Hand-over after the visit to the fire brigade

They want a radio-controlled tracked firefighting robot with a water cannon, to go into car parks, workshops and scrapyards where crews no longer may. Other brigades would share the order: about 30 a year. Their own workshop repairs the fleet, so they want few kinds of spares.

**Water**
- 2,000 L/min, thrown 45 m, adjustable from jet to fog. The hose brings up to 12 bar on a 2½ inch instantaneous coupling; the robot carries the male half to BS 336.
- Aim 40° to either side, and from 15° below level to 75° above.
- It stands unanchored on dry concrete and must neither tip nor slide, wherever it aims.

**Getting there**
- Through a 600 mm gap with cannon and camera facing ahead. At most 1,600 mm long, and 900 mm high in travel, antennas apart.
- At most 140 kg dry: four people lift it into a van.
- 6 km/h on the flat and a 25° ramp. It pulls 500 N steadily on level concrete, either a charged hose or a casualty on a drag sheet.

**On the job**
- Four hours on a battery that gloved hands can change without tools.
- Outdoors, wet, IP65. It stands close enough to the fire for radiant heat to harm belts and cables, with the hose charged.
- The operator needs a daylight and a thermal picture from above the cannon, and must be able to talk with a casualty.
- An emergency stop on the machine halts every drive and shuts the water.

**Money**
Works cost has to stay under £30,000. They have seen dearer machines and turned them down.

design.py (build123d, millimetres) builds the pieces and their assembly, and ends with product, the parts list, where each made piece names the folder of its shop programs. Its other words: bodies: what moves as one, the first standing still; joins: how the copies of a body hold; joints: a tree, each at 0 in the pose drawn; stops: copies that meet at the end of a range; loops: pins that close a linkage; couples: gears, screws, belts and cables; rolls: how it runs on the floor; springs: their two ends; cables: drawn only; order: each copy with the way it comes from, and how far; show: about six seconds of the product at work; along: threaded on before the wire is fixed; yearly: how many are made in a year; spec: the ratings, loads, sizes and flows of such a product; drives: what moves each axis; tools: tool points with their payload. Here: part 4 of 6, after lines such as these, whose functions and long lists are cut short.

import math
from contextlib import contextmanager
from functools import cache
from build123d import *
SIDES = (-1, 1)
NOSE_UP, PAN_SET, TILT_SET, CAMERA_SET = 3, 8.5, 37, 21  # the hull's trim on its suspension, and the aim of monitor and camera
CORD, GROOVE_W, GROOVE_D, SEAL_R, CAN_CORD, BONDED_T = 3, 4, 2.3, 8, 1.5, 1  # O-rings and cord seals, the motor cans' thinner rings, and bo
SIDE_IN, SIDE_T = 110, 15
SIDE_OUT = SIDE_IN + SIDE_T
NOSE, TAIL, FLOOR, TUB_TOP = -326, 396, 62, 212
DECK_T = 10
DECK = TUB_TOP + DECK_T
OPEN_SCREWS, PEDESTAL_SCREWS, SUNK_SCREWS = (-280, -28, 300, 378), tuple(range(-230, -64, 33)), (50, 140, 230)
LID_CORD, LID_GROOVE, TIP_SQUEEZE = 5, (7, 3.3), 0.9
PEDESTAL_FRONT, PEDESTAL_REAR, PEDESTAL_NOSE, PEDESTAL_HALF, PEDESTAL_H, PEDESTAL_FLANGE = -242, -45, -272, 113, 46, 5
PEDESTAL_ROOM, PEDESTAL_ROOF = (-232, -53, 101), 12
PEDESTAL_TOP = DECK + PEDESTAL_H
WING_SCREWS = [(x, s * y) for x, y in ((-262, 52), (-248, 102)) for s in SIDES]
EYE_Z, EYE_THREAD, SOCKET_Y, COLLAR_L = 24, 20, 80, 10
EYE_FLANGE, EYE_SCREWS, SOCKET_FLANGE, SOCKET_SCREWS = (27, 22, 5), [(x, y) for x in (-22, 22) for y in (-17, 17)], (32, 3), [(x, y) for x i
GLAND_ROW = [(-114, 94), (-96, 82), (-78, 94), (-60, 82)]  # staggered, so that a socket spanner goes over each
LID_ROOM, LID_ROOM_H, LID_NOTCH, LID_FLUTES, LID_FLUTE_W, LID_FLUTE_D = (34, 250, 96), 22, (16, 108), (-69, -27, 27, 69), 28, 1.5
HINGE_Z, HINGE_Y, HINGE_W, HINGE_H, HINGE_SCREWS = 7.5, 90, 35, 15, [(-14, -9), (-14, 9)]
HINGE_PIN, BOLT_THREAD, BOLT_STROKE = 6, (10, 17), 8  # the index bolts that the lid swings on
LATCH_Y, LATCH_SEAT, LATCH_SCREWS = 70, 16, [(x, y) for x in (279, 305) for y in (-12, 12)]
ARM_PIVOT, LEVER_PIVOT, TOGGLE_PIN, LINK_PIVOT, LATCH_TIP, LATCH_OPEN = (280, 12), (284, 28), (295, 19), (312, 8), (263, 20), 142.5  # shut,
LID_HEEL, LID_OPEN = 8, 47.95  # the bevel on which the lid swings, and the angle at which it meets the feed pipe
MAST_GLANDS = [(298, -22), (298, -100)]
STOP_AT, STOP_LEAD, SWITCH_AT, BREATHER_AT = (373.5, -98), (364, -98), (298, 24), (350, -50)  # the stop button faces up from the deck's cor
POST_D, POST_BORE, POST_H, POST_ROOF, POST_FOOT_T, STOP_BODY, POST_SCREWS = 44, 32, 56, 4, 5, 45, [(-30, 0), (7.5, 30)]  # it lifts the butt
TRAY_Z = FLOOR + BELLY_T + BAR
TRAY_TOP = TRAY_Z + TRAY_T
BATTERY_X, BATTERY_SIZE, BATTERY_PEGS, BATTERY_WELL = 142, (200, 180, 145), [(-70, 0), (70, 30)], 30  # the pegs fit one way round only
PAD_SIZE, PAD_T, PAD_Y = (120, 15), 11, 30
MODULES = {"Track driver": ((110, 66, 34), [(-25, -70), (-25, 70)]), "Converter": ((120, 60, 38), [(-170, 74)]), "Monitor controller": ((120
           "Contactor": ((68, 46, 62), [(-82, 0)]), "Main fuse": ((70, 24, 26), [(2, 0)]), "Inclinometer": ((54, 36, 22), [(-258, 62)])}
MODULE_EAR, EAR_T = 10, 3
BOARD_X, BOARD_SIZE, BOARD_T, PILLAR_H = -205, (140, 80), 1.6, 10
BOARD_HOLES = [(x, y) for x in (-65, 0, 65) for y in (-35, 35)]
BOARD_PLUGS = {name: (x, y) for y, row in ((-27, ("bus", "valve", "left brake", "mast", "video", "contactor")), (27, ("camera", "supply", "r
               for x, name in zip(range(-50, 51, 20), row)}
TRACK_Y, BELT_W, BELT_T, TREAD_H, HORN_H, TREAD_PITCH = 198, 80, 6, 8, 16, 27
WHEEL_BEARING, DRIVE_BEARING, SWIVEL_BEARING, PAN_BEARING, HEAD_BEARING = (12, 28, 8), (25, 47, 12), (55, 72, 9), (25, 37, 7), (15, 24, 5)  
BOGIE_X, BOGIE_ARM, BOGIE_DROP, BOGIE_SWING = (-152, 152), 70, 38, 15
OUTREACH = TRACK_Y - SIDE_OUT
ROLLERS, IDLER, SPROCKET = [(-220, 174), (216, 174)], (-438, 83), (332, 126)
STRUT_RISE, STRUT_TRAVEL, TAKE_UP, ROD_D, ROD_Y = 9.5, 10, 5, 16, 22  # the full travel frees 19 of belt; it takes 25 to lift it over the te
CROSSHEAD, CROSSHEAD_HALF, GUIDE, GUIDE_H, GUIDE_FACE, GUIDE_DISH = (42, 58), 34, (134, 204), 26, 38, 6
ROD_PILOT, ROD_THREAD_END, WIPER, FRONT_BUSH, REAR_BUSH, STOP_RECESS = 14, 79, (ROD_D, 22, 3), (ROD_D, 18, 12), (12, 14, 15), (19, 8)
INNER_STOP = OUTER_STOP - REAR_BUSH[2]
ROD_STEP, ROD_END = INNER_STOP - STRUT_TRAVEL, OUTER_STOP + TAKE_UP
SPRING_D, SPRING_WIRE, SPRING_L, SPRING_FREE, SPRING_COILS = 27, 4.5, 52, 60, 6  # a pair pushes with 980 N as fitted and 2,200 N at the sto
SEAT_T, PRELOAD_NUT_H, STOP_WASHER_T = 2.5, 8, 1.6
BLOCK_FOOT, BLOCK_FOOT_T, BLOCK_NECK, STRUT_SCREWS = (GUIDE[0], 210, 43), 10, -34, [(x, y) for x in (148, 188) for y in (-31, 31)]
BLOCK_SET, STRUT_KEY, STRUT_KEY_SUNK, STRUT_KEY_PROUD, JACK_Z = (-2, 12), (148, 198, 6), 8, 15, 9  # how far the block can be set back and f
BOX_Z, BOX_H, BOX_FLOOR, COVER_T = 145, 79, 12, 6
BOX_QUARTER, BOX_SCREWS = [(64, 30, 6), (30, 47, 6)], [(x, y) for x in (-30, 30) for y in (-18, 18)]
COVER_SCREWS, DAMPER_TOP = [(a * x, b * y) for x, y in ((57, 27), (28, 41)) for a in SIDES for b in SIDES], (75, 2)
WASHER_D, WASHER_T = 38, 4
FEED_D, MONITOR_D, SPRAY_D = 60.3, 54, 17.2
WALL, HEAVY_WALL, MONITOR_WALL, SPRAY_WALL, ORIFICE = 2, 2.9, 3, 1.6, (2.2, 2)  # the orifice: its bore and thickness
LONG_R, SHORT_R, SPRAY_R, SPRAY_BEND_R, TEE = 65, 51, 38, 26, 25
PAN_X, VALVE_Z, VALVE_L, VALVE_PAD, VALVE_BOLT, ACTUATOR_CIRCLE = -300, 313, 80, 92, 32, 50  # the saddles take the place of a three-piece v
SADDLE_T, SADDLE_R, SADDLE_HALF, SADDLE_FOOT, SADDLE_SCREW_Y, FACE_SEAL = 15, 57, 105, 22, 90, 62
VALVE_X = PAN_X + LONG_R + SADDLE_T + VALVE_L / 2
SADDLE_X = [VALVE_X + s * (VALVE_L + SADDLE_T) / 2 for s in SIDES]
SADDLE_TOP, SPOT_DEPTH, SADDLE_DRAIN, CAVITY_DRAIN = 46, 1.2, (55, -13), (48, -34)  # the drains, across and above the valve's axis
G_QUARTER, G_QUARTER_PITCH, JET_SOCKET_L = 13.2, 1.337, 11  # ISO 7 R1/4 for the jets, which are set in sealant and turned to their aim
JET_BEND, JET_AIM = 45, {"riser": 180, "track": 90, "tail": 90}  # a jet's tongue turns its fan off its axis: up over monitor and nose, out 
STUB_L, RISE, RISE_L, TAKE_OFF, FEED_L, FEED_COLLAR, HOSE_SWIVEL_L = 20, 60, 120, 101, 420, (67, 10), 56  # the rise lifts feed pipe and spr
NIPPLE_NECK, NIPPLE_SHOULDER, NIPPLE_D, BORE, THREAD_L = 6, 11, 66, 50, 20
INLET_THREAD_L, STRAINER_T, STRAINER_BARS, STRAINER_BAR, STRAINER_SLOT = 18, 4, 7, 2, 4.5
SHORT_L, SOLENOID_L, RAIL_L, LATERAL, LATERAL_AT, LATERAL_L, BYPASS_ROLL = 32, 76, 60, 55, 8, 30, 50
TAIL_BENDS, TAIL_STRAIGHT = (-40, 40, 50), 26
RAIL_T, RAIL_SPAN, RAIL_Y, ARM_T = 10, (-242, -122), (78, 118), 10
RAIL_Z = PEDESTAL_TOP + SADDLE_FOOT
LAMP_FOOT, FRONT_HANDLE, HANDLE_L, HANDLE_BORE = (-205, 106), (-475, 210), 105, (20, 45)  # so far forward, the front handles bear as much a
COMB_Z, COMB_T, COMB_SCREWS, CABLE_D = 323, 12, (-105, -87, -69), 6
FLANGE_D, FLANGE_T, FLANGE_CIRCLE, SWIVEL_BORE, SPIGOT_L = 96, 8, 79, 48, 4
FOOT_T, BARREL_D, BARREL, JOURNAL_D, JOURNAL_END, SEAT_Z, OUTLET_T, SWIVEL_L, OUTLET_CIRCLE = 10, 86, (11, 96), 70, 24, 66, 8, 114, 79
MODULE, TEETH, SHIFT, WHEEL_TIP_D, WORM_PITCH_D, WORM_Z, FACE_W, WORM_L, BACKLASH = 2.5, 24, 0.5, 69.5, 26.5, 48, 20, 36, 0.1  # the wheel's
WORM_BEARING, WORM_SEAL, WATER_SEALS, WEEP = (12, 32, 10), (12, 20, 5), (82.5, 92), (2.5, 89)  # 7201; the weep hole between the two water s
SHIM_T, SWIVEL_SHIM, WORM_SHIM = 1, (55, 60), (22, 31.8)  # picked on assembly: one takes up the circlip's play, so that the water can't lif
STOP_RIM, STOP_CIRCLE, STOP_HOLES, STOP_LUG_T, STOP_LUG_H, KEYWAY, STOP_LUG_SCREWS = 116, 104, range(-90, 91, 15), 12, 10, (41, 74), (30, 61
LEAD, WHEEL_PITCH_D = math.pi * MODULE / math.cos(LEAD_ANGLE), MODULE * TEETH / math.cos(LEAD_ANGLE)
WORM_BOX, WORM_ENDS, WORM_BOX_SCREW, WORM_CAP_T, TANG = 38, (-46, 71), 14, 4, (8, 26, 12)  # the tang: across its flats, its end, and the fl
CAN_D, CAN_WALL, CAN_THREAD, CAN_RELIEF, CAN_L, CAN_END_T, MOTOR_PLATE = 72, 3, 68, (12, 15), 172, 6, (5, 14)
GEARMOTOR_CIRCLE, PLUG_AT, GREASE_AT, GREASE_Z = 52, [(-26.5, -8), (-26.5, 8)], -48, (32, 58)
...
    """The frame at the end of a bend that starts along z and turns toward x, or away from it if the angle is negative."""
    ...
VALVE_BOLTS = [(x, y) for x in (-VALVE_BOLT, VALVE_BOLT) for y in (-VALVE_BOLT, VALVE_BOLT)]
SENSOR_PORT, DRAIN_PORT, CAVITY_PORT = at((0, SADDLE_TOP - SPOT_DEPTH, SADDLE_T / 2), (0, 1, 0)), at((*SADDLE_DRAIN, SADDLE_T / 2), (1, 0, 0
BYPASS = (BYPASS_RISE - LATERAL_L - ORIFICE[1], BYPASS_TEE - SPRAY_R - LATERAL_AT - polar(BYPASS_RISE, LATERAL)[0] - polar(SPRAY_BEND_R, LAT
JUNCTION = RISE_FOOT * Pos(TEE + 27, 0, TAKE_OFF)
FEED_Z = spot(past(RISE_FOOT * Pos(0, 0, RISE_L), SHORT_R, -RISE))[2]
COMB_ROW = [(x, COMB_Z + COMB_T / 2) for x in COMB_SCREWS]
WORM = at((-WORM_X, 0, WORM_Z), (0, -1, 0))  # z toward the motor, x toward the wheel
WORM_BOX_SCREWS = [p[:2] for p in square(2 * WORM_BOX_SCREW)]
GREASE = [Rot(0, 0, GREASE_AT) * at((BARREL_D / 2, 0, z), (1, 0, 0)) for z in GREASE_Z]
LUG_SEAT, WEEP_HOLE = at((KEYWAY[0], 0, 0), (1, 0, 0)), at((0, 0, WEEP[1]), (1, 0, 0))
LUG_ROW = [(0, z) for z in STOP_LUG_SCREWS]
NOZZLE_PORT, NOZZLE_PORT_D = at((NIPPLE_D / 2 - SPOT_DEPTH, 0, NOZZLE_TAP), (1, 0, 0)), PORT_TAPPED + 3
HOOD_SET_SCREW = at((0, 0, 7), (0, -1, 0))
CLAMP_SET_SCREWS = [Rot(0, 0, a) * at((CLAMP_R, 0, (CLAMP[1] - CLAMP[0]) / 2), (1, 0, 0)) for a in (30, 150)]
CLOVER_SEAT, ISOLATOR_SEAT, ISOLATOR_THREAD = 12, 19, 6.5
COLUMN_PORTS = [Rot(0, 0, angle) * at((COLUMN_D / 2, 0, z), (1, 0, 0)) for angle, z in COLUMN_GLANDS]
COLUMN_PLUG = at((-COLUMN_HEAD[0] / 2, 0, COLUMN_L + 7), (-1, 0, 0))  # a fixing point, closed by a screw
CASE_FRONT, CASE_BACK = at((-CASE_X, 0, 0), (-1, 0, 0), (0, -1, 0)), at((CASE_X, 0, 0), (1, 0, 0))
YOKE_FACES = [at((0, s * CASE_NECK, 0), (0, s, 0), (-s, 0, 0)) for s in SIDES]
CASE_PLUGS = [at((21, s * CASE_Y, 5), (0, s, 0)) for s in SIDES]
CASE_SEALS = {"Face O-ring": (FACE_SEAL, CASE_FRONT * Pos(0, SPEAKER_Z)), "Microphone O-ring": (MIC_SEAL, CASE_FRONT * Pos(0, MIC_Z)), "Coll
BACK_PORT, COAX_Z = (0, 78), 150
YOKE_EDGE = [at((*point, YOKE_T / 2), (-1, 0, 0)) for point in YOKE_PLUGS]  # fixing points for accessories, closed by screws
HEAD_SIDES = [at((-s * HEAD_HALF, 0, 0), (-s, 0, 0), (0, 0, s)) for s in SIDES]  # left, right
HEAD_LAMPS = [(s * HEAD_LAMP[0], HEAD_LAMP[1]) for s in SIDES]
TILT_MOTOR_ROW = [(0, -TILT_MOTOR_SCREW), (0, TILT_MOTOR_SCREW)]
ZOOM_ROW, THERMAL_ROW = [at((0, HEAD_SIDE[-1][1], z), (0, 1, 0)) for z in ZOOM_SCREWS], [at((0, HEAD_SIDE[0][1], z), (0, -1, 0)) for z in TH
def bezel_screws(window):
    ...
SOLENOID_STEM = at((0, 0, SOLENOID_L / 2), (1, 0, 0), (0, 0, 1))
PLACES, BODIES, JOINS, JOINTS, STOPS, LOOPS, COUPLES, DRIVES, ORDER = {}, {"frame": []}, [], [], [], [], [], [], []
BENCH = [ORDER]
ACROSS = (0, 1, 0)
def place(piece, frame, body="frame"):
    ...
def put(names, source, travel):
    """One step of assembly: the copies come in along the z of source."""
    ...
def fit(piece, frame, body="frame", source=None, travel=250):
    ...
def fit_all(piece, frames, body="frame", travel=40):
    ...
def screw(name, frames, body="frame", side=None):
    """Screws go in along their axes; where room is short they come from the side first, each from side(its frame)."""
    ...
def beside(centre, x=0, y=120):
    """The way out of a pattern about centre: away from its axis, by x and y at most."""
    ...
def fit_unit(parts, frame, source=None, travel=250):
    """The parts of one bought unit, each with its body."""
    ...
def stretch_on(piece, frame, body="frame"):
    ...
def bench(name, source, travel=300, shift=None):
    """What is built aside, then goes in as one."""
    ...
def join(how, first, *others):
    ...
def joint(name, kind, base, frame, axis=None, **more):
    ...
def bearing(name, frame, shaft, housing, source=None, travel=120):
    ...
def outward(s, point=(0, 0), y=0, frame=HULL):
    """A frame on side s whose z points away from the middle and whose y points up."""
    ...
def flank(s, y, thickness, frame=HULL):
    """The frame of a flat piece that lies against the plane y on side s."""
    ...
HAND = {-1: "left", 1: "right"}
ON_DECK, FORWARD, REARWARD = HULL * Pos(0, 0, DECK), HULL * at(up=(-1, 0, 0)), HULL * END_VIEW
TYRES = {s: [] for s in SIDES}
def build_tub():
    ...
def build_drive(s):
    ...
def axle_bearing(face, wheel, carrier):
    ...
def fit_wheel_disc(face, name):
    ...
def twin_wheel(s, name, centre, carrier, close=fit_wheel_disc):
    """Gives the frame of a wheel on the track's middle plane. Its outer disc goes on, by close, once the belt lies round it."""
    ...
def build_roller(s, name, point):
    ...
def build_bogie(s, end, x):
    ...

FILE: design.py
def build_strut(s):
    """The nuts are backed off until the belt is on; then they preload the springs."""
    name, wheel, middle = f"{HAND[s]} idler slide", f"{HAND[s]} idler wheel", STRUT * at((0, s * TRACK_Y, 0), (0, s, 0), (1, 0, 0))
    rods, heel = [middle * at((0, 0, k * ROD_Y), (1, 0, 0)) for k in SIDES], GUIDE[0] - SEAT_T
    seat = heel - SPRING_L
    joint(name, "slide", "frame", rods[0] * Pos(0, 0, GUIDE[0]), range=[-TAKE_UP, STRUT_TRAVEL])  # the belt holds it off its outer stop
    centre = twin_wheel(s, wheel, middle, name)
    fit("Strut key", middle * Pos(0, 0, -OUTREACH))
    with bench(name, middle):
        block = fit("Guide block", middle)
        screw("Block plug", [middle * hole for hole in BLOCK_PLUGS])
        for piece, start, way in (("Front bush", GUIDE[0] + WIPER[2], UNDER), ("Rod wiper", GUIDE[0], UNDER), ("Rear bush", INNER_STOP, TOP)):
            join("press", block, *put([place(piece, line * Pos(0, 0, start)) for line in rods], rods[0] * way, 60))
        with bench(f"{HAND[s]} idler", rods[0] * UNDER):
            carrier = fit("Idler carrier", middle, name)
            for k, line in enumerate(rods):
                with bench(f"{HAND[s]} rod {k + 1}", line):
                    join("press", carrier, rod := fit("Guide rod", line, name))
                    fit("Preload nut, thread lock", line * Pos(0, 0, seat - SEAT_T - PRELOAD_NUT_H), name, line * UNDER)
                fit("Spring washer", line * Pos(0, 0, seat - SEAT_T), name)
                SPRINGS.append({"copy": fit("Strut spring", line * Pos(0, 0, seat)), "from": [name, spot(line, 0, 0, seat)], "to": ["frame", spot(line, 0, 0, heel)]})
                fit("Spring washer", line * Pos(0, 0, heel))
            join("press", carrier, axle_bearing(centre * UNDER, wheel, name))
            fit("Wheel axle", centre, wheel)
            join("press", carrier, axle_bearing(centre, wheel, name))
            fit_wheel_disc(centre * UNDER, wheel)
        washers = fit_all("Stop washer", [line * Pos(0, 0, ROD_END) for line in rods], name, 50)
        fit_all("Wheel screw, thread lock", [line * Pos(0, 0, ROD_END + STOP_WASHER_T) for line in rods], name, 60)
    fit_all("Stop washer", on(middle, STRUT_SCREWS, BLOCK_FOOT_T - OUTREACH), travel=120)
    screw("Block screw", on(middle, STRUT_SCREWS, BLOCK_FOOT_T + STOP_WASHER_T - OUTREACH))
    screw("Jack screw, thread lock", [middle * JACK * Pos(0, 0, 25 + GUIDE[0] - STRUT_KEY[0])])
    STOPS.extend([{"joint": name, "at": -TAKE_UP, "between": [washers[0], block]}, {"joint": name, "at": STRUT_TRAVEL, "between": [rod, block]}])


def build_running_gear(s):
    sprocket, centre = build_drive(s), outward(s, (0, BOX_Z), SIDE_OUT, TOP)
    fit("Centre housing", centre)
    fit_all("Housing screw", on(centre, BOX_SCREWS, BOX_FLOOR), travel=100)
    fit("Front bracket", flank(s, SIDE_OUT, BRACKET_T), source=outward(s))  # the belt will cover its screws
    screw("Bracket screw", [outward(s, point, SIDE_OUT + BRACKET_T) for point in FRONT_SCREWS])
    fit("Handle", outward(s, FRONT_HANDLE, SIDE_OUT + BRACKET_T))
    screw("Handle screw", [outward(s, FRONT_HANDLE, SIDE_OUT) * UNDER])
    build_strut(s)
    for end, x, point in zip(("front", "rear"), BOGIE_X, ROLLERS):
        build_roller(s, f"{HAND[s]} {end} roller", point)
        build_bogie(s, end, x)
    fit("Centre cover", centre * Pos(0, 0, BOX_H))
    screw("Cover screw", on(centre, COVER_SCREWS + [(k * DAMPER_TOP[0], DAMPER_TOP[1]) for k in SIDES], BOX_H + COVER_T))
    belt = stretch_on("Track", HULL * Pos(0, s * TRACK_Y, 0) * ELEVATION)
    for wheel, frame, close in TYRES[s]:
        COUPLES.append({"follows": wheel, "drive": f"{HAND[s]} track", "between": [close(frame, wheel), sprocket], "belt": belt})


ON_TRAY, BOARD = HULL * Pos(0, 0, TRAY_TOP), HULL * Pos(BOARD_X, 0, TRAY_TOP + PILLAR_H)
ON_PEDESTAL = HULL * Pos(0, 0, PEDESTAL_TOP)


def build_hull():
    fit("Tray", HULL * Pos(0, 0, TRAY_Z))
    screw("Tray screw", on(ON_TRAY, TRAY_ROW))
    for name, (_, points) in MODULES.items():
        fit_all(name, on(ON_TRAY, points), travel=200)
        screw("Module screw, thread lock", on(ON_TRAY, module_row(name), EAR_T))
    fit_all("Board pillar", on(ON_TRAY * Pos(BOARD_X, 0), BOARD_HOLES))
    fit("Control board", BOARD)
    screw("Board screw", on(BOARD, BOARD_HOLES, BOARD_T))
    fit("Tub seal", HULL * Pos(0, 0, TUB_TOP + GROOVE_D / 2))
    with bench("deck", HULL):
        fit("Deck", HULL * Pos(0, 0, TUB_TOP))
        fit("Main switch", ON_DECK * Pos(*SWITCH_AT))
        fit("Panel nut", ON_DECK * Pos(*SWITCH_AT, -DECK_T) * UNDER)
    screw("Cover screw, deck", on(ON_DECK, OPEN_ROW))
    screw("Sunk deck screw", on(ON_DECK, SUNK_ROW))
    fit_all("Gland", on(ON_DECK, MAST_GLANDS))
    with bench("stop", HULL):
        fit("Stop post", ON_DECK * Pos(*STOP_AT))
        fit("Stop button", panel := ON_DECK * Pos(*STOP_AT, POST_H))
        fit("Stop contacts", panel, source=panel * UNDER)
    screw("Latch screw, thread lock", on(ON_DECK, STOP_ROW, POST_FOOT_T))
    fit("Breather", ON_DECK * Pos(*BREATHER_AT))
    fit("Pedestal seal", ON_DECK * Pos(0, 0, -GROOVE_D / 2))
    fit("Pedestal", ON_DECK)
    screw("Pedestal screw", on(ON_DECK, edge_row(PEDESTAL_SCREWS), PEDESTAL_FLANGE))
    screw("Cover screw", on(ON_DECK, WING_SCREWS, PEDESTAL_FLANGE))
    fit_all("Gland", [ON_PEDESTAL * Pos(*point) * Rot(0, 0, 30) for point in GLANDS])
    fit("Charge socket", ON_DECK * SOCKETS[0], travel=40)
    fit("Capped socket", ON_DECK * SOCKETS[1], travel=40)  # for the service lead
    screw("Socket screw", [hole for socket in SOCKETS for hole in on(ON_DECK * socket, SOCKET_SCREWS, SOCKET_FLANGE[1])])
    fit("Camera collar", ON_DECK * EYE)
    screw("Case screw", on(ON_DECK * EYE, EYE_SCREWS, EYE_FLANGE[2]))
    fit("Driving camera", ON_DECK * EYE * Pos(0, 0, COLLAR_L))
    fit("Battery", ON_TRAY * Pos(BATTERY_X, 0))


def build_latch(s):
    """A toggle clamp: its lever turns on the clamping arm, and a link ties the lever to the base."""
    name, foot = f"{HAND[s]} latch", ON_DECK * Pos(0, s * LATCH_Y)
    arm, link, pin = f"{name} arm", f"{name} link", lambda point: foot * ELEVATION * Pos(*point)
    base, clamp, _, lever, _ = fit_unit([("Lid latch", "frame"), ("Lid latch arm", arm), ("Lid latch tip", arm), ("Lid latch lever", name), ("Lid latch link", link)], foot, travel=60)
    joint(arm, "hinge", "frame", pin(ARM_PIVOT))
    joint(link, "hinge", "frame", pin(LINK_PIVOT))
    joint(name, "hinge", arm, pin(LEVER_PIVOT), range=[0, LATCH_OPEN], holds_by=[lever, base])
    LOOPS.append({"between": [link, name], "at": spot(pin(TOGGLE_PIN)), "axis": ACROSS})
    STOPS.extend([{"joint": name, "at": 0, "between": [lever, base]}, {"joint": name, "at": LATCH_OPEN, "between": [clamp, base]}])


def build_lid():
    """It swings up as far as the feed pipe. With both index bolts pulled and turned to their rests it lifts off, and the battery comes out to the side."""
    join("glue", "Deck-1", fit("Lid seal", ON_DECK * Pos(0, 0, -LID_GROOVE[1] / 2)))
    with bench("lid", HULL):
        lid = fit("Lid", ON_DECK, "lid")
        for s in SIDES:
            name, axis = f"{HAND[s]} index bolt", ON_DECK * at((0, s * HINGE_Y, HINGE_Z), (0, s, 0), (-1, 0, 0))
            join("glue", lid, fit("Battery pad", ON_DECK * Pos(BATTERY_X, s * PAD_Y, LID_ROOM_H - PAD_T), "lid", HULL * UNDER))
            fit("Hinge block", ON_DECK * Pos(0, s * HINGE_Y), source=FORWARD)
            bolt = [place("Index bolt", axis), place("Index bolt pin", axis, name)]
            BENCH[-1].append({"put": bolt, "path": [heading(axis, (0, 0, -50)), heading(FORWARD, (0, 0, 80))]})
            joint(name, "slide", "frame", axis * UNDER, range=[0, BOLT_STROKE], holds_by=bolt)
            STOPS.extend({"joint": name, "at": end, "between": bolt} for end in (0, BOLT_STROKE))
    screw("Hinge screw", on(ON_DECK, HINGE_ROW, HINGE_H - 5))
    for s in SIDES:
        build_latch(s)
    screw("Latch screw, thread lock", on(ON_DECK, LATCH_ROW, 3))
    joint("lid", "hinge", "frame", ON_DECK * Pos(0, 0, HINGE_Z) * ELEVATION, range=[0, LID_OPEN], holds_by="hand", after={f"{HAND[s]} latch": LATCH_OPEN for s in SIDES})
    STOPS.extend([{"joint": "lid", "at": 0, "between": [lid, "Deck-1"]}, {"joint": "lid", "at": LID_OPEN, "between": [lid, "Feed pipe-1"]}])


def build_rear_frame():
    with bench("rear frame", HULL):
        bar = fit("Cross bar", HULL * at((CROSS_BAR[0], 0, CROSS_BAR[1]), ACROSS))
        for s in SIDES:
            join("weld", bar, fit("Rear bracket", flank(s, SIDE_OUT, BRACKET_T), source=outward(s)))  # TIG, on the inner face
        for s in SIDES:
            collar = fit("Bar collar", outward(s, CROSS_BAR, SIDE_OUT + BRACKET_T))
            fit("Handle", outward(s, REAR_HANDLE, SIDE_OUT + BRACKET_T))
            screw("Handle screw", [outward(s, REAR_HANDLE, SIDE_OUT) * UNDER])
        join("weld", bar, collar)
        join("weld", "Rear bracket-1", fit("Lock boss", outward(-1, (CROSS_BAR[0], CROSS_BAR[1] - LOCK_DROP), SIDE_OUT + BRACKET_T)))
    screw("Bracket screw", [outward(s, point, SIDE_OUT + BRACKET_T) for s in SIDES for point in BRACKET_SCREWS])


class PipeRun:
    """Pipes and fittings butt-welded end to end by TIG."""

    def __init__(self, last, frame, body="frame"):
        self.last, self.frame, self.body = last, frame, body

    def add(self, piece, end, roll=0, source=None):
        self.frame *= Rot(0, 0, roll)
        name = fit(piece, self.frame, self.body, source, 60)
        join("weld", self.last, name)
        self.last, self.frame = name, self.frame * end
        return name

    def straight(self, piece, length, roll=0):
        return self.add(piece, Pos(0, 0, length), roll)

    def elbow(self, piece, roll=0, source=None):
        return self.add(piece, past(TOP, *ELBOWS[piece][2:]), roll, source)

    def jet(self, aim):
        self.straight("Jet socket", JET_SOCKET_L)
        fit("Spray jet", self.frame * Rot(0, 0, aim), self.body, travel=30)

    def braced(self, piece, end, web, seat):
        """Welds a web to the feed pipe, and lays the next pipe into it at seat."""
        x, y, z = spot(HULL.inverse() * self.frame * seat)
        root = HULL * at((x, 0, FEED_Z), (1, 0, 0), (0, y, z - FEED_Z))
        join("weld", fit(web, root, source=root * END_VIEW, travel=30), "Feed pipe-1", self.add(piece, end, source=root * END_VIEW))

    def tee(self, roll=0):
        """Adds a tee, and gives the run that leaves by its branch, with x pointing back along this one."""
        self.straight("Spray tee", 2 * TEE, roll)
        branch = PipeRun(self.last, self.frame * at((TEE, 0, -TEE), (1, 0, 0), (0, 0, -1)))
        self.frame *= Rot(0, 0, -roll)
        return branch


ELBOWS = {"Base elbow": (FEED_D, HEAVY_WALL, LONG_R, 90), "Rise elbow": (FEED_D, HEAVY_WALL, SHORT_R, RISE), "Feed elbow": (FEED_D, WALL, SHORT_R, 90),
          "Monitor elbow": (MONITOR_D, MONITOR_WALL, LONG_R, 90), "Spray elbow": (SPRAY_D, SPRAY_WALL, SPRAY_R, 90)}
VALVE = HULL * Pos(VALVE_X, 0, VALVE_Z)
SADDLES = [VALVE * at((s * (VALVE_L / 2 + SADDLE_T), 0, 0), (-s, 0, 0), (0, -s, 0)) for s in SIDES]
SOLENOIDS = {}


def build_spray_rail(s, tee, junction):
    run = PipeRun(tee, HULL * at((junction[0], s * TEE, junction[1]), (0, s, 0), (1, 0, 0)))
    run.elbow("Spray elbow")
    run.frame = rail = HULL * at((junction[0] + SPRAY_R, s * (TEE + SPRAY_R), junction[1]), (1, 0, 0), (0, 0, 1))
    roll = -s * BYPASS_ROLL  # a bypass keeps the side wet with 5 L/min whenever the hose is charged; the solenoid gives the full 15
    bypass = PipeRun(run.straight("Spray lateral", SHORT_L, roll), rail * Rot(0, 0, roll) * Pos(0, 0, LATERAL_AT) * Rot(0, LATERAL, 0) * Pos(0, 0, LATERAL_L))
    run.frame *= Rot(0, 0, -roll)
    SOLENOIDS[s] = run.frame * SOLENOID_STEM
    run.straight("Solenoid valve", SOLENOID_L)
    back = run.tee(roll)
    bypass.straight("Bypass orifice", ORIFICE[1])
    bypass.add("Bypass pipe", past(Pos(0, 0, BYPASS[0]), SPRAY_BEND_R, -LATERAL) * Pos(0, 0, BYPASS[1]))
    join("weld", back.last, bypass.elbow("Spray elbow", 180, back.frame))
    run.braced("Spray rail", Pos(0, 0, RAIL_L), "Rail stay", Pos(0, 0, RAIL_L / 2))
    riser = run.tee()
    riser.elbow("Spray elbow")
    riser.straight("Spray nipple", SHORT_L)
    riser.jet(JET_AIM["riser"])
    run.tee(180).jet(s * JET_AIM["track"])
    starts = [TOP]
    for angle in TAIL_BENDS:
        starts.append(past(starts[-1] * Pos(0, 0, TAIL_STRAIGHT), SPRAY_BEND_R, angle))
    run.braced("Tail pipe", starts[-1] * Pos(0, 0, TAIL_STRAIGHT), "Tail stay", starts[2] * Pos(0, 0, TAIL_STRAIGHT / 2))
    run.jet(-s * JET_AIM["tail"])


def build_feed():
    run = PipeRun(fit("Saddle", SADDLES[1]), HULL * at((SADDLE_X[1] + SADDLE_T / 2, 0, VALVE_Z), (1, 0, 0), (0, 0, 1)))
    run.straight("Feed stub", STUB_L)
    run.elbow("Rise elbow")
    rise, junction = run.frame, HULL * JUNCTION
    pipe = run.straight("Rise pipe", RISE_L)
    run.elbow("Rise elbow", 180)
    join("weld", run.straight("Feed pipe", FEED_L), fit("Feed collar", run.frame * Pos(0, 0, -FEED_COLLAR[1] - 6), travel=40))
    run.elbow("Feed elbow")
    tee = fit("Spray filter", junction * at((0, TEE, 0), (0, -1, 0), (-1, 0, 0)), source=rise * END_VIEW, travel=40)
    join("weld", pipe, tee)
    for s in SIDES:
        build_spray_rail(s, tee, in_elevation(junction))
    swivel = fit_unit([("Hose swivel body", "frame"), ("Hose swivel spindle", "hose swivel")], run.frame, travel=60)
    join("weld", run.last, swivel[0])
    joint("hose swivel", "hinge", "frame", run.frame * Pos(0, 0, HOSE_SWIVEL_L / 2), holds_by="load")  # the hose swings it as the robot turns
    run = PipeRun(swivel[1], run.frame * Pos(0, 0, HOSE_SWIVEL_L), "hose swivel")
    run.elbow("Feed elbow", 180)
    run.straight("Inlet nipple", NIPPLE_SHOULDER)
    join("weld", run.last, fit("Strainer", run.frame * Pos(0, 0, 4 + INLET_THREAD_L), run.body))  # TIG, fused round its rim
    fit("Inlet gasket", run.frame * Pos(0, 0, 3.8 + INLET_THREAD_L + STRAINER_T), run.body)
    fit("Hose coupling", run.frame, run.body)
    return run.frame


def fit_port(piece, seat, body="frame"):
    fit("Port seal", seat, body, travel=60)
    fit(piece, seat * Pos(0, 0, BONDED_T), body, travel=60)


def build_waterway():
    with bench("waterway", HULL, 400):
        fit_unit([("Valve body", "frame"), ("Valve ball", "valve")], VALVE)
        with bench("monitor base", FORWARD):
            run = PipeRun(fit("Saddle", SADDLES[0]), HULL * at((PAN_X + LONG_R, 0, VALVE_Z), (-1, 0, 0), (0, 0, 1)))
            run.elbow("Base elbow")
            join("weld", run.last, fit("Inlet flange", run.frame * Pos(0, 0, FLANGE_T)))
            fit("Face O-ring", SADDLES[0] * Pos(0, 0, SADDLE_T - GROOVE_D / 2))
        with bench("feed", REARWARD):
            inlet = build_feed()
            fit("Face O-ring", SADDLES[1] * Pos(0, 0, SADDLE_T - GROOVE_D / 2))
        for saddle in SADDLES:
            screw("Valve bolt", on(saddle * UNDER, VALVE_BOLTS), side=beside(saddle, 200, 0))
        fit_port("Gauge plug", SADDLES[0] * SENSOR_PORT)
        fit_port("Pressure sensor", SADDLES[1] * SENSOR_PORT)
        for seat in (*(saddle * DRAIN_PORT for saddle in SADDLES), VALVE * CAVITY_PORT):  # both sides of the ball and its cavity run empty when the pressure goes
            fit_port("Drain valve", seat)
        pad_frame = VALVE * Pos(0, 0, VALVE_PAD)
        actuator = fit_unit([("Valve actuator", "frame"), ("Valve actuator output", "valve"), ("Indicator dome", "frame")], pad_frame)
        screw("Actuator bolt", on(pad_frame * UNDER, circle_of(4, ACTUATOR_CIRCLE, 45), 8), side=beside(pad_frame, 0, 200))
        for stem in SOLENOIDS.values():
            fit("Solenoid coil", stem)
            fit("Coil nut", stem * Pos(0, 0, 74))
    joint("valve", "hinge", "frame", VALVE, range=[0, 90])
    DRIVES.append({"joint": "valve", "by": actuator[:2], "rated": 50, "peak": 60, "speed": 9})
    return inlet


def lying(s, z, thickness):
    """The frame of a flat piece drawn for the right side, turned over for the left."""
    return HULL * Pos(0, 0, z) * (TOP if s > 0 else Pos(0, 0, thickness) * UNDER)


LAMPS = {s: HULL * Pos(LAMP_FOOT[0], s * LAMP_FOOT[1], RAIL_Z + RAIL_T) for s in SIDES}


def build_comb(s):
    face = RAIL_Y[1] + ARM_T
    with bench(f"{HAND[s]} comb", outward(s)):
        join("weld", fit("Base rail", lying(s, RAIL_Z, RAIL_T)), fit("Comb arm", flank(s, RAIL_Y[1], ARM_T), source=outward(s)))  # TIG, above and below
        fit("Cable comb", lying(s, COMB_Z, COMB_T), source=outward(-s))
        screw("Cover screw, deck", [outward(s, point, face) for point in COMB_ROW])
    screw("Saddle screw", on(HULL, [(x, s * SADDLE_SCREW_Y) for x in SADDLE_X], RAIL_Z + RAIL_T))


def build_lamps():
    for foot in LAMPS.values():
        BENCH[-1].append({"put": [place("Lamp", foot), place("Lamp lens", foot)], "path": [heading(foot, (0, 0, 10)), heading(FORWARD, (0, 0, 250))]})
        screw("Actuator bolt", [foot * UNDER * Pos(0, 0, RAIL_T)])


MOTOR_FACE = WORM * Pos(0, 0, WORM_ENDS[1])
SWIVELS = {"pan": PAN * Pos(0, 0, PAN_Z), "tilt": TILT * at((0, TILT_Y, 0), (0, -1, 0), (0, 0, -1))}
FLANGES = {"pan": HULL * Pos(PAN_X, 0, PAN_Z), "tilt": SWIVELS["tilt"] * Rot(0, 0, TILT_SET - TILT_FLANGE_AT)}

def build_swivel(name, base, outlet):
    """A swivel with its drive; outlet() welds the pipes that follow to the outlet flange."""
    housing, fixed, spin = SWIVELS[name], FLANGES[name], f"{name} worm"
    x, y, _ = heading(fixed.inverse() * housing, (1, 0, 0))
    worm, (far, near), plate = housing * WORM, WORM_ENDS, housing * MOTOR_FACE
    turned_worm, motor_seat = worm * Rot(0, 0, TEETH * (180 + math.degrees(math.atan2(y, x)))), Pos(0, 0, near + MOTOR_PLATE[1])
    fit("Face O-ring", fixed * Pos(0, 0, -GROOVE_D / 2), base)
    screw("Stop screw, thread lock", on(fixed, [polar(STOP_CIRCLE / 2, angle) for angle in STOP_SCREWS[name]]), base)
    with bench(f"{name} swivel", housing):
        wheel = fit("Gear sleeve", fixed, base)
        stretch_on("Journal O-ring", fixed * Pos(0, 0, 15 + GROOVE_W / 2), base)
        barrel = fit("Swivel housing", housing, name)
        bearing("Swivel bearing", housing * Pos(0, 0, SEAT_Z), base, name)
        fit("Swivel shim", fixed * Pos(0, 0, SEAT_Z + SWIVEL_BEARING[2]), base)
        fit("Swivel circlip", fixed * Pos(0, 0, SEAT_Z + SWIVEL_BEARING[2] + SHIM_T), base)
        shaft = fit("Worm", turned_worm, spin, travel=130)
        BENCH[-1][-1].update(lead=LEAD, at=spot(worm))
        join("press", barrel, bearing("Worm bearing", worm * Pos(0, 0, far + SHIM_T), spin, name, worm * UNDER, 30)[1])
        join("press", barrel, bearing("Worm bearing", worm * Pos(0, 0, near - WORM_BEARING[2]), spin, name)[1])
        fit("Worm shim", worm * Pos(0, 0, far), name, worm * UNDER, 30)
        fit("Worm cap", worm * UNDER * Pos(0, 0, -far), name)
        screw("Worm cap screw", on(worm * UNDER, WORM_BOX_SCREWS, WORM_CAP_T - far), name)
        with bench(f"{name} motor plate", plate):
            join("press", fit("Motor plate", plate, name), fit("Worm seal", plate * Pos(0, 0, 1), name, plate * UNDER))
        screw("Motor plate screw", on(plate, WORM_BOX_SCREWS, MOTOR_PLATE[1]), name)
        for piece, seat in zip(("Drive plug", "Encoder plug"), on(plate * UNDER, PLUG_AT)):
            fit(piece, seat, name, travel=10)
        motor = put([place("Monitor gearmotor", worm * motor_seat, name), place("Monitor gearmotor output", turned_worm * motor_seat, spin)], worm, 200)
        screw("Gearmotor screw", on(worm * motor_seat, circle_of(3, GEARMOTOR_CIRCLE), 5), name)
        stretch_on("Can O-ring", plate * Pos(0, 0, MOTOR_PLATE[0] + 1.25), name)
        with bench(f"{name} can", worm):
            join("weld", fit("Motor can", plate * Pos(0, 0, MOTOR_PLATE[0]), name), fit("Can end", plate * Pos(0, 0, MOTOR_PLATE[0] + CAN_L), name))  # TIG, ground flush
        for piece, port in zip(("Grease nipple", "Grease relief"), GREASE):
            fit(piece, housing * port, name, travel=40)
        fit("Stop lug", housing * ELEVATION, name, housing * LUG_SEAT, 40)
        screw("Lug screw", on(housing * LUG_SEAT, LUG_ROW, STOP_LUG_H), name)
        with bench(f"{name} outlet", housing):
            outlet(fit("Outlet flange", housing, name), housing * Pos(0, 0, SWIVEL_L))
            for z in WATER_SEALS:
                stretch_on("Swivel O-ring", housing * Pos(0, 0, z + GROOVE_W / 2), name)
        screw("Outlet screw", on(housing, circle_of(8, OUTLET_CIRCLE, 22.5), BARREL[1] + OUTLET_T), name, beside(housing, 100, 100))
    screw("Flange bolt", on(fixed * UNDER, circle_of(6, FLANGE_CIRCLE, 30), FLANGE_T), base, beside(fixed * Rot(0, 0, 120 * (name == "tilt")), 0, 200))
    joint(name, "hinge", base, housing * Pos(0, 0, SEAT_Z), heading(housing) if name == "pan" else heading(housing * UNDER),
          range=[end - (PAN_SET if name == "pan" else TILT_SET) for end in (PAN_RANGE if name == "pan" else TILT_RANGE)])
    joint(spin, "hinge", name, worm)
    COUPLES.append({"follows": spin, "drive": name, "ratio": TEETH if name == "pan" else -TEETH, "between": [shaft, wheel]})
    DRIVES.append({"joint": name, "by": motor, "rated": 60, "peak": 75, "speed": 20})  # the controller limits the peak to what the worm wheel lasts at


def weld_loop(flange, frame):
    run = PipeRun(flange, frame, "pan")
    run.elbow("Monitor elbow", 90)
    run.straight("Loop pipe", LOOP_L)
    run.elbow("Monitor elbow", 90 - LOOP_DIP)
    run.elbow("Monitor elbow")
    join("weld", run.last, fit("Inlet flange", FLANGES["tilt"], "pan", travel=40))


def weld_spout(flange, frame):
    run = PipeRun(flange, frame, "tilt")
    join("weld", run.elbow("Monitor elbow", -90), fit("Nozzle nipple", NOZZLE, "tilt"))


RAM = NOZZLE * Pos(0, -ACTUATOR_Y, 0)


def build_nozzle():
    back = NOZZLE * UNDER
    stretch_on("Nozzle O-ring", NOZZLE * Pos(0, 0, BODY[0] + GROOVE_W / 2), "tilt")
    with bench("nozzle", NOZZLE):
        fit("Nozzle body", NOZZLE, "tilt")
        with bench("stem", back):
            fit("Spider", NOZZLE * Pos(0, 0, SPIDER_Z), "tilt")
            fit("Baffle stem", NOZZLE, "tilt")
            fit("Stem nut", NOZZLE * Pos(0, 0, SPIDER_Z) * UNDER, "tilt")
        stretch_on("Sleeve O-ring", NOZZLE * Pos(0, 0, MOUTH_SEAL + GROOVE_W / 2), "tilt")
        with bench("pattern sleeve", back):
            sleeve = fit("Pattern sleeve", NOZZLE, "nozzle sleeve")
            join("weld", sleeve, fit("Actuator hood", RAM * Pos(0, 0, SLEEVE[0]), "nozzle sleeve", NOZZLE * ELEVATION))  # TIG, two short beads
            for band in GUIDE_BANDS:
                stretch_on("Guide band", NOZZLE * Pos(0, 0, band + 0.1), "nozzle sleeve")
        fit("Tooth ring", NOZZLE * Pos(0, 0, SLEEVE[1]), "nozzle sleeve")
        fit("Baffle", NOZZLE, "tilt")
        fit("Stem nut", NOZZLE * Pos(0, 0, BAFFLE[2]), "tilt")
        ram = fit_unit([("Nozzle actuator", "tilt"), ("Nozzle actuator rod", "nozzle sleeve")], RAM, back)
        screw("Hood screw", [RAM * Pos(0, 0, SLEEVE[0]) * HOOD_SET_SCREW * Pos(0, 0, 21)], "nozzle sleeve")  # locks the rod's thread
        fit("Actuator clamp", NOZZLE * Pos(0, 0, CLAMP[0]), "tilt", back)
        screw("Clamp screw", on(NOZZLE * Pos(0, 0, CLAMP[0]) * UNDER, [(x, -y) for x, y in CLAMP_SCREWS]), "tilt")
        screw("Set screw", [NOZZLE * Pos(0, 0, CLAMP[0]) * port * Pos(0, 0, (BODY_D - 0.1) / 2 + 8 - CLAMP_R) for port in CLAMP_SET_SCREWS], "tilt")
        fit("Nozzle plug", RAM * Pos(0, 0, ACTUATOR[0]) * UNDER, "tilt", travel=30)
    fit_port("Pressure sensor", NOZZLE * NOZZLE_PORT, "tilt")
    joint("nozzle sleeve", "slide", "tilt", NOZZLE * Pos(0, 0, SLEEVE[0]), range=[0, SLEEVE_TRAVEL])
    STOPS.extend({"joint": "nozzle sleeve", "at": end, "between": ram} for end in (0, SLEEVE_TRAVEL))
    DRIVES.append({"joint": "nozzle sleeve", "by": ram, "rated": 500, "peak": 700, "speed": 6})


def build_head():
    body, sides, face = "camera tilt", [HEAD * side for side in HEAD_SIDES], HEAD * Pos(0, 0, HEAD_FRONT)
    head = fit("Camera head", HEAD, body)
    for side in sides:
        join("press", head, fit("Head seal", side * Pos(0, 0, -HEAD_WALL), body))
        bearing("Head bearing", side * Pos(0, 0, -HEAD_BEARING[2]), "camera pan", body)
    servo = [place(piece, sides[0] * Pos(0, 0, -HEAD_WALL), owner) for piece, owner in (("Tilt servo", body), ("Tilt servo shaft", "camera pan"))]
    BENCH[-1].append({"put": servo, "path": [heading(sides[0], (0, 0, -HEAD_WALL - 1)), heading(HEAD, (0, 0, 120))]})
    screw("Head screw", on(sides[0], TILT_MOTOR_ROW), body)
    fit("Zoom camera", HEAD, body)
    fit("Thermal camera", HEAD, body)
    screw("Head screw", [HEAD * hole for hole in ZOOM_ROW + THERMAL_ROW], body)
    with bench("face", face):
        plate = fit("Face plate", face, body)
        for eye, window in (("Zoom", ZOOM_WINDOW), ("Thermal", THERMAL_WINDOW)):
            centre = face * Pos(0, window[0], FACE_T)
            join("glue", plate, fit(f"{eye} window", centre * Pos(0, 0, -2), body))  # bedded in sealant
            fit(f"{eye} bezel", centre, body)
            screw("Bezel screw", on(centre, bezel_screws(window), BEZEL_T), body)
        join("glue", plate, *fit_all("Head lamp", on(face, HEAD_LAMPS), body))
    screw("Case screw", on(face, FACE_SCREWS, FACE_T), body)
    DRIVES.append({"joint": body, "by": servo, "rated": 5, "peak": 8, "speed": 30})


def build_camera_body():
    body, front, back = "camera pan", CASE * CASE_FRONT, CASE * CASE_BACK
    fit("Camera body", CASE, body)
    for ring, (_, seat) in CASE_SEALS.items():
        fit(ring, CASE * seat * Pos(0, 0, -GROOVE_D / 2), body)
    screw("Blanking screw", on(front, BACK_SCREWS[::3]) + [CASE * hole for hole in CASE_PLUGS], body)
    fit("Loudspeaker", front * Pos(0, SPEAKER_Z), body)
    screw("Gearmotor screw", [hole * UNDER for hole in on(front * Pos(0, SPEAKER_Z), circle_of(3, SPEAKER_CIRCLE, 90), -CASE_WALL)], body)
    fit("Microphone", front * Pos(0, MIC_Z), body)
    screw("Case screw", on(front * Pos(0, MIC_Z), MIC_SCREWS, 5), body)
    with bench("body back", back):
        fit("Body back", back, body)
        fit("Radio", back, body, back * UNDER)
        screw("Case screw", on(back, RADIO_SCREWS, BACK_T), body)
        fit("Gland", back * Pos(*BACK_PORT, BACK_T), body)
        fit("Breather", back * Pos(*BACK_VENT, BACK_T), body)
    screw("Case screw", on(back, BACK_SCREWS, BACK_T), body)
    for s, face in zip(SIDES, YOKE_FACES):
        fit("Yoke arm", arm := flank(s, CASE_NECK, YOKE_T, CASE), body, CASE * face)
        screw("Blanking screw", [arm * hole for hole in YOKE_EDGE], body)
        screw("Cover screw, deck", on(CASE * face, YOKE_SCREWS, YOKE_T), body)
    with bench("head", HEAD):
        build_head()
    for s, bung in zip(SIDES, ("Trunnion plug", "Head grommet")):
        axis = outward(s, HEAD_AXIS, 0, CASE)
        trunnion = fit("Trunnion", axis, body)
        screw("Case screw", on(axis, circle_of(4, TRUNNION_CIRCLE, 45), CASE_Y + 3), body)
        join("press", trunnion, fit(bung, axis * Pos(0, 0, CASE_Y + 3), body))


def build_mast():
    pan, lower, side = "camera pan", MAST_BASE * Pos(0, 0, BASE_TOP), outward(-1, CROSS_BAR, BASE_T / 2 - MAST_Y)
    with bench("mast", side):
        fit("Mast base", MAST_BASE)
        fit("Clover plate", lower)
        screw("Clover screw", on(lower, CLOVER_SCREWS, CLOVER_SEAT))
        fit_all("Isolator", on(lower, circle_of(4, CLOVER_CIRCLE), CLOVER_T))
        screw("Isolator screw", on(lower * UNDER, circle_of(4, CLOVER_CIRCLE), ISOLATOR_SEAT - CLOVER_T))
        with bench("column", COLUMN):
            join("press", fit("Column", COLUMN), fit("Column cap", COLUMN * Pos(0, 0, 0.5), source=COLUMN * UNDER))
            with bench("pan collar", COLUMN):
                join("press", fit("Pan collar", TURRET, pan), bearing("Pan bearing", COLUMN * Pos(0, 0, PAN_SEATS[0]), "frame", pan, COLUMN * UNDER)[1],
                     fit("Pan seal", TURRET * Pos(0, 0, PAN_FLANGE[1] + 0.8), pan, COLUMN * UNDER))
            fit("Spindle spacer", COLUMN * Pos(0, 0, PAN_SEATS[0] + PAN_BEARING[2]))
            join("press", "Pan collar-1", bearing("Pan bearing", COLUMN * Pos(0, 0, PAN_SEATS[1]), "frame", pan)[1])
            seat = Pos(0, 0, PAN_BARREL[1])
            servo = put([place("Pan servo", TURRET * seat, pan), place("Pan servo output", COLUMN * seat)], COLUMN, 100)
            screw("Servo screw", on(TURRET * seat, circle_of(4, SERVO_CIRCLE), PAN_SERVO_H), pan)
            screw("Spindle screw", on(COLUMN * seat, circle_of(3, SPINDLE_CIRCLE), PAN_SERVO_H))
            with bench("camera body", CASE):
                build_camera_body()
            screw("Collar screw", on(CASE * UNDER, COLLAR_SCREWS, PAN_FLANGE[2] - PAN_FLANGE[1] - 7), pan)
            fit("Clover plate", COLUMN * UNDER)
            screw("Clover screw", on(COLUMN * UNDER, CLOVER_SCREWS, CLOVER_SEAT))
        for hole in on(COLUMN, circle_of(4, CLOVER_CIRCLE), ISOLATOR_SEAT - CLOVER_T):
            BENCH[-1].append({"put": [place("Isolator screw", hole)], "path": [heading(hole, (0, 0, 34)), beside(COLUMN, 150, 150)(hole)]})
        fit_all("Gland", [COLUMN * port for port in COLUMN_PORTS])
        screw("Blanking screw", [COLUMN * COLUMN_PLUG])
        fit_all("Antenna", on(CASE, [(ANTENNA_AT[0], s * ANTENNA_AT[1]) for s in SIDES], CASE_H - 2), pan)
    fit("End washer", side)
    screw("End screw, thread lock", [side * Pos(0, 0, WASHER_T)])  # it clamps the mast's base against the collar; the wing screw sets the mast upright
    fit("Mast lock knob", side * Pos(0, -LOCK_DROP))
    joint(pan, "hinge", "frame", COLUMN * Pos(0, 0, PAN_SEATS[0]), range=[-180 - CAMERA_SET, 180 - CAMERA_SET])
    joint("camera tilt", "hinge", pan, HEAD, heading(CASE, ACROSS), range=[-40, 90])
    DRIVES.append({"joint": pan, "by": servo[::-1], "rated": 4, "peak": 7, "speed": 60})


# Every screw, stub and fitting whose thread breaks into the hull, a motor can or the camera is set with sealing thread lock, as are the nozzle's body and tooth ring.
# Worm caps, motor plates, the stop post, the camera's back and its face are bedded on liquid gasket, which has no thickness here
SCREWS = {"Lug screw": "ISO4762 M6x16", "Motor screw": "ISO4762 M5x45", "Brake screw": "ISO7380 M4x25", "Cartridge screw": "ISO4762 M6x35", "End screw, thread lock": "ISO7380 M10x20",
          "Wheel screw, thread lock": "ISO7380 M8x16", "Bogie screw, thread lock": "ISO7380 M5x45", "Block screw": "ISO4762 M8x25", "Bracket screw": "ISO7380 M8x20", "Housing screw": "ISO4762 M8x25",
          "Cover screw": "ISO7380 M5x16", "Cover screw, deck": "ISO7380 M5x20", "Sunk deck screw": "ISO10642 M5x20", "Pedestal screw": "ISO7380 M5x25", "Tray screw": "ISO10642 M5x12",
          "Module screw, thread lock": "ISO7380 M4x8", "Board screw": "ISO7380 M3x6", "Hinge screw": "ISO4762 M5x20", "Latch screw, thread lock": "ISO7380 M5x12", "Handle screw": "ISO4762 M8x25", "Valve bolt": "ISO4017 M8x25",
          "Actuator bolt": "ISO4017 M6x16", "Saddle screw": "ISO4762 M8x45", "Worm cap screw": "ISO10642 M4x12", "Motor plate screw": "ISO10642 M4x20", "Gearmotor screw": "ISO4762 M4x12",
          "Outlet screw": "ISO4762 M4x16", "Flange bolt": "ISO4017 M5x16", "Clamp screw": "ISO4762 M5x45", "Set screw": "ISO4026 M5x8", "Head screw": "ISO10642 M3x12", "Case screw": "ISO7380 M3x12",
          "Clover screw": "ISO4762 M5x20", "Isolator screw": "ISO4762 M6x25", "Servo screw": "ISO4762 M3x40", "Spindle screw": "ISO4762 M3x45", "Collar screw": "ISO4762 M4x20", "Bezel screw": "ISO4762 M2x6",
          "Roller screw": "ISO7380 M3x20", "Sprocket screw": "ISO7380 M4x25", "Socket screw": "ISO7380 M3x8", "Stop screw, thread lock": "ISO4762 M6x8", "Hood screw": "ISO4026 M6x16", "Blanking screw": "ISO7380 M3x6",
          "Jack screw, thread lock": "ISO4026 M8x25", "Block plug": "ISO7380 M4x8"}
SPRINGS = []

build_tub()
for hand in SIDES:
    build_running_gear(hand)
build_hull()
build_lid()
build_rear_frame()
INLET = build_waterway()
for hand in SIDES:
    build_comb(hand)
build_swivel("pan", "frame", weld_loop)
build_swivel("tilt", "pan", weld_spout)
build_nozzle()
build_lamps()
build_mast()


# Cables

CABLES = []


def via(frame, *corners, body="frame"):
    return [(body, Vector(spot(frame, *corner))) for corner in corners]


def cable(d, *legs, bend=None):
    """A cable along corners, each rounded to the radius bend, or as widely as its neighbours allow."""
    corners = [corner for leg in legs for corner in leg]
    steps = [b[1] - a[1] for a, b in zip(corners, corners[1:])]
    shares = [step.length * (0.95 if k in (0, len(steps) - 1) else 0.5) for k, step in enumerate(steps)]
    stations = [(*corners[0], steps[0])]
    for k, (body, corner) in enumerate(corners[1:-1]):
        before, after = steps[k:k + 2]
        reach = min(*shares[k:k + 2], (bend or 10 * d) * math.tan(math.radians(before.get_angle(after)) / 2))
        stations += [(body, corner - before.normalized() * reach, before), (body, corner + after.normalized() * reach, after)]
    stations.append((*corners[-1], steps[-1]))
    apart = [station for station, last in zip(stations[1:], stations) if (station[1] - last[1]).length > 0.2]
    CABLES.append({"d": d, "finish": "black rubber", "through": [[body, tuple(point), tuple(way.normalized())] for body, point, way in stations[:1] + apart]})


def lead(d, *corners):
    cable(d, via(HULL, *corners), bend=3.4 * d)


def terminal(module, x, y=0, copy=0):
    (_, _, height), places = MODULES[module]
    return places[copy][0] + x, places[copy][1] + y, TRAY_TOP + height


def plug(name, x=0):
    return BOARD_X + BOARD_PLUGS[name][0] + x, BOARD_PLUGS[name][1], TRAY_TOP + PILLAR_H + BOARD_T


def raised(point, z):
    return *point[:2], z


def arch(start, end, z):
    return start, raised(start, z), raised(end, z), end


def wire_hull():
    socket, gangway = BATTERY_X - BATTERY_SIZE[0] / 2 + BATTERY_WELL, (BATTERY_SIZE[1] / 2 + SIDE_IN) / 2
    fuse_in, fuse_out = terminal("Main fuse", 16), terminal("Main fuse", -14)
    lead(8, (socket, 0, 194), raised(fuse_in, 194), fuse_in)
    lead(8, *arch(fuse_out, terminal("Contactor", 14), 182))
    for copy, s in enumerate(SIDES):
        driver = lambda x: terminal("Track driver", x, copy=copy)
        lead(6, *arch(terminal("Contactor", -14, s * 4), driver(-8), 178))
        lead(6, (socket, s * 12, 193), (2, s * 12, 193), raised(driver(27), 193), driver(27))
        lead(8, driver(8), raised(driver(8), 154), (30, s * gangway, 154), (260, s * gangway, SPROCKET[1]), (260, s * 50, SPROCKET[1]), (SPROCKET[0] - 52, s * 36, SPROCKET[1]))
        brake = plug(f"{HAND[s]} brake")
        lead(4, brake, raised(brake, 138), (-100, s * 40, 138), (-60, s * gangway, 138), (60, s * gangway, 138), (110, s * gangway, 108), (254, s * gangway, 108), (254, s * 14, 108), (SPROCKET[0] - 30, s * 14, 108))
    from_socket = lambda s, y=SOCKET_Y: [(PEDESTAL_ROOM[0], s * y, DECK + EYE_Z), (-210, s * y, DECK + EYE_Z), (-210, s * y, 197)]
    lead(4, *from_socket(1), raised(plug("bus", 3), 160), plug("bus", 3))
    charge_fuse, charge_minus, pin = terminal("Main fuse", -4, -5), terminal("Track driver", -30), 2.5
    lead(4, *from_socket(-1, SOCKET_Y - pin), (-70, -30, 190), (-20, -28, 150), raised(charge_fuse, 150), charge_fuse)
    lead(4, *from_socket(-1, SOCKET_Y + pin), (-120, -62, 197), raised(charge_minus, 197), charge_minus)
    for k, start in enumerate((terminal("Main fuse", -4, 5), terminal("Converter", 42))):
        level, y = 165 + 8 * k, SWITCH_AT[1] + 4 - 8 * k
        lead(4, start, raised(start, level), (-8 - 52 * k, 58, level), (-8 - 36 * k, gangway, level), (268 - 6 * k, gangway, level), (268 - 6 * k, y, 199), (SWITCH_AT[0] - 9.2, y, 199))
    lead(4, *arch(terminal("Track driver", -36, copy=1), terminal("Converter", 32), 154))
    lead(5, *arch(terminal("Converter", -30), plug("supply"), 150))
    lead(5, *arch(terminal("Converter", 16), terminal("Monitor controller", 42), 149))
    lead(5, *arch(terminal("Converter", 0), terminal("Monitor controller", 22), 149))
    lead(4, *arch(plug("bus", -3), terminal("Monitor controller", -43), 138))
    lead(4, *arch(terminal("Monitor controller", 33), terminal("Track driver", -38), 146))
    lead(4, *arch(terminal("Track driver", -22), terminal("Track driver", -22, copy=1), 144))
    lead(3, plug("contactor"), raised(plug("contactor"), 130), (-128, -15, 130), (-106, -15, 130))
    lead(4, *arch(terminal("Inclinometer", 0), terminal("Track driver", -29, copy=1), 162))
    lead(4, plug("stop"), raised(plug("stop"), 204), (-30, 45, 204), (20, gangway, 198), (336, gangway, 198), (*STOP_LEAD, 194), (*STOP_LEAD, DECK + POST_H - STOP_BODY))
    lead(4, (PEDESTAL_NOSE + 15, 0, DECK + EYE_Z), (-208, 0, DECK + EYE_Z), (-208, 0, 185), raised(plug("camera", -3), 160), plug("camera", -3))


def through_comb(s, k, start, level, crown):
    """From a terminal on the tray, up through the k-th gland of a side and its comb."""
    gland = (GLAND_ROW[k][0], s * GLAND_ROW[k][1])
    return via(HULL, start, raised(start, level), (*gland, level), (*gland, level + 42), (*gland, COMB_Z), (*gland, crown))


def wire_monitor():
    tip, motor = WORM_ENDS[1] - 44, WORM_ENDS[1] + MOTOR_PLATE[1]
    for k, (x, y) in enumerate(PLUG_AT):
        pan, tilt, wide = SWIVELS["pan"] * WORM, SWIVELS["tilt"] * WORM, 8 * k
        cable(CABLE_D, through_comb(1, k, terminal("Monitor controller", -32 + 10 * k), 168 + wide, 388 + wide), via(HULL, (-180, 58 + wide, 378 + wide), (-265, 60 + wide, 374), (-335 - wide, 66 + wide, 352 - 2 * wide)),
              via(pan, (x - 22 - 2 * wide, -78 - wide, -32 - 2 * wide), (x - wide, -y - 8, -28 - 2 * wide), (x, -y, tip - 14), (x, -y, tip), body="pan"))
        cable(CABLE_D, through_comb(-1, k, terminal("Monitor controller", -12 + 10 * k), 160 + wide, 386 + wide), via(HULL, (-170, -60 - wide, 372 + wide), (-238, -56 - wide, 378), (-240, -56 - wide, 480)),
              via(PAN, (2, -60 - wide, 534 + 2 * wide), (-52, -8, 566 + wide), body="pan"), via(tilt, (x - 10 - wide, 62, -26), (x, y, tip - 34 + wide), (x, y, tip), body="tilt"))
        for frame, body in ((pan, "pan"), (tilt, "tilt")):
            cable(3, via(frame, (x, y, WORM_ENDS[1] + 8), (x, y, motor + 70), (-20.2, 0.72 * y, motor + 100), body=body))
    cable(CABLE_D, through_comb(-1, 2, terminal("Monitor controller", 8), 176, 402), via(HULL, (-165, -76, 388), (-230, -70, 390), (-232, -72, 494)),
          via(PAN, (-30, -82, 490), body="pan"), via(RAM, (0, 0, -22), (0, 0, ACTUATOR[0] - 58), body="tilt"))
    cable(CABLE_D, through_comb(-1, 3, plug("valve"), 186, 390), via(VALVE, (106, -78, VALVE_PAD + 40), (106, -24, VALVE_PAD + 40), (72, -24, VALVE_PAD + 40)))
    x, r = SADDLE_X[1] - VALVE_X, NIPPLE_D / 2 + 21
    cable(3, via(VALVE, (x, 6, SADDLE_TOP + 21), (x, 32, SADDLE_TOP + 21), (35, 38, VALVE_PAD)))
    cable(3, via(NOZZLE, (r, -6, NOZZLE_TAP), (r, -46, NOZZLE_TAP), (ACTUATOR_D / 2 - 2, 9 - ACTUATOR_Y, NOZZLE_TAP - 20), body="tilt"))
    cable(CABLE_D, through_comb(1, 2, plug("lamps"), 186, 376), via(LAMPS[1], (78, -8, 72), (48, 4, 42), (14, 4, 42)))
    cable(4, via(LAMPS[1], (14, -7, 46), (50, -7, 46)), via(VALVE, (25, 52, 49), (25, -52, 49)), via(LAMPS[-1], (50, 7, 46), (14, 7, 46)))
    cable(CABLE_D, through_comb(1, 3, plug("spray"), 194, 400), via(SOLENOIDS[1], (-96, 8, 62), (-48, 0, 62)))
    cable(4, via(SOLENOIDS[1], (-48, 0, 56), (-80, 0, 52)), via(SOLENOIDS[-1], (-80, 0, 52), (-48, 0, 60)))


def wire_mast():
    pan, head, gangway, (inner, outer) = "camera pan", "camera tilt", -(BATTERY_SIZE[1] / 2 + SIDE_IN) / 2, MAST_GLANDS
    to_radio = lambda s: via(CASE, (0, s * 2.7, 66), (-8, s * 14, 92), (-8, s * 14, 130), (25, s * 14, 130), (25, s * 14, 96), body=pan)
    side, rear = (height for _, height in COLUMN_GLANDS)
    cable(5, via(HULL, plug("video"), raised(plug("video"), 168), (-40, -40, 168), (15, gangway, 168), (220, gangway, 172), (262, gangway, 180), (262, -58, 190), (*inner, 190), (*inner, 250), (*inner, 290)),
          via(COLUMN, (-40, 84, -40), (0, 84, side), (0, 50, side), (0, 30, side), (0, -2.7, side), (0, -2.7, side + 32), (0, -2.7, COLUMN_HEAD[1])), to_radio(-1))
    cable(5, via(HULL, plug("mast"), raised(plug("mast"), 204), (-30, -45, 204), (20, gangway, 192), (262, gangway, 192), (*outer, 192), (*outer, 250), (*outer, 315)),
          via(COLUMN, (0, 58, -14), (32, 40, 14), (84, 38, rear), (78, 0, rear), (34, 0, rear), (-2, 1, rear), (0, 2.7, rear + 34), (0, 2.7, COLUMN_HEAD[1])), to_radio(1))
    axis = lambda y: (HEAD_AXIS[0], y, HEAD_AXIS[1])
    cable(5, via(CASE, (CASE_X - 4, *BACK_PORT), (66, *BACK_PORT), (106, *BACK_PORT), (88, 66, 120), (30, 70, 215), axis(84), axis(CASE_Y), body=pan), via(CASE, axis(HEAD_HALF - HEAD_WALL - 15), body=head))
    cable(2.5, via(CASE, (12, 0, SPEAKER_Z), (-CASE_X, 0, SPEAKER_Z), body=pan))
    cable(2.5, via(CASE, (18, 0, 96), (18, 0, MIC_Z), (-CASE_X, 0, MIC_Z), body=pan))
    cable(3, via(CASE, (21, 0, 66), (21, 0, PAN_BARREL[1] + PAN_SERVO_H - PAN_FLANGE[2]), body=pan))
    for window, back in ((ZOOM_WINDOW, 48), (THERMAL_WINDOW, 35)):
        cable(3, via(HEAD, (0, math.copysign(10, window[0]), 16.7), (0, window[0], HEAD_FRONT - back), body=head))
    for s in SIDES:
        antenna = (ANTENNA_AT[0] - 1, s * (ANTENNA_AT[1] - 4))
        cable(2, via(CASE, (31, s * 20, 96), (31, s * 20, COAX_Z - 1), (*antenna, COAX_Z - 1), (*antenna, CASE_H - 14), body=pan))
        cable(2, via(HEAD, (s * 20, 30, 50), (s * 22.8, 33, 60), (s * 22.8, HEAD_LAMP[1], HEAD_FRONT - 5), (s * 30.1, HEAD_LAMP[1], HEAD_FRONT - 5), body=head))


wire_hull()
wire_monitor()
wire_mast()

RED, BLACK, ANODISED, STEEL = "#d8121a paint", "#1d1e21 paint", "#1d1e21 anodised", "stainless steel"
ALLOY, SHEET_ALLOY, WET_STEEL, SHAFT_STEEL, ROD_STEEL, BRONZE = "aluminium 6061-T6", "aluminium 5052-H32", "stainless steel 316", "stainless steel 303", "stainless steel 420", "phosphor bronze"
TRACK_MOTOR, REDUCER = "flat brushless motor 48 V 650 W, 2.1 N m at 3000 rpm, 6.2 N m peak, 3800 rpm at most, with Hall encoder", "two-stage planetary reducer 14:1, 90 N m, hollow output"
# With the worm's 24:1 at an efficiency of 0.32, the gearmotor gives 61 N m and 21 degrees a second
GEARMOTOR, DAMPER = "brushless motor 24 V 100 W, 4600 rpm, with planetary gearhead 53:1, 8 N m, 16 N m peak, and multi-turn absolute encoder", "hydraulic damper 15 x 25 stroke"
MAIN_VALVE, VALVE_ACTUATOR = "centre section of a three-piece ball valve DN50 PN25, 80 long, faces tapped 4 x M8 on a 64 square, PTFE seats, cavity drain port", "quarter-turn actuator 24 V 20 W 50 N m, 10 s, with CAN positioner, absolute encoder, a sensor input and fail-safe capacitors that shut it"
LINEAR_ACTUATOR, HOSE_SWIVEL, WORK_LAMP = "tubular linear actuator 24 V 20 W 500 N, 25 stroke, with encoder and a sensor input", "swivel joint DN50 PN25, weld ends", "LED spot lamp 24 V 10 W, IP67"
PAN_SERVO, TILT_SERVO = "hollow-shaft servo gearmotor 24 V 10 W 100:1, 4 N m, with absolute encoder", "servo gearmotor 24 V 8 W 300:1, 5 N m, with absolute encoder"
LATCH, INDEX_BOLT, BRAKE = "toggle clamp with rubber tip, 500 N clamping, 750 N holding", "spring index bolt M10, pin 6, 8 stroke, with rest position", "spring-applied brake 4 N m, 24 V 12 W, keyed hub"
EMERGENCY_STOP = "emergency stop button 22 mm with panel gasket and screw-on block of two break contacts 24 V 4 A, IP67"
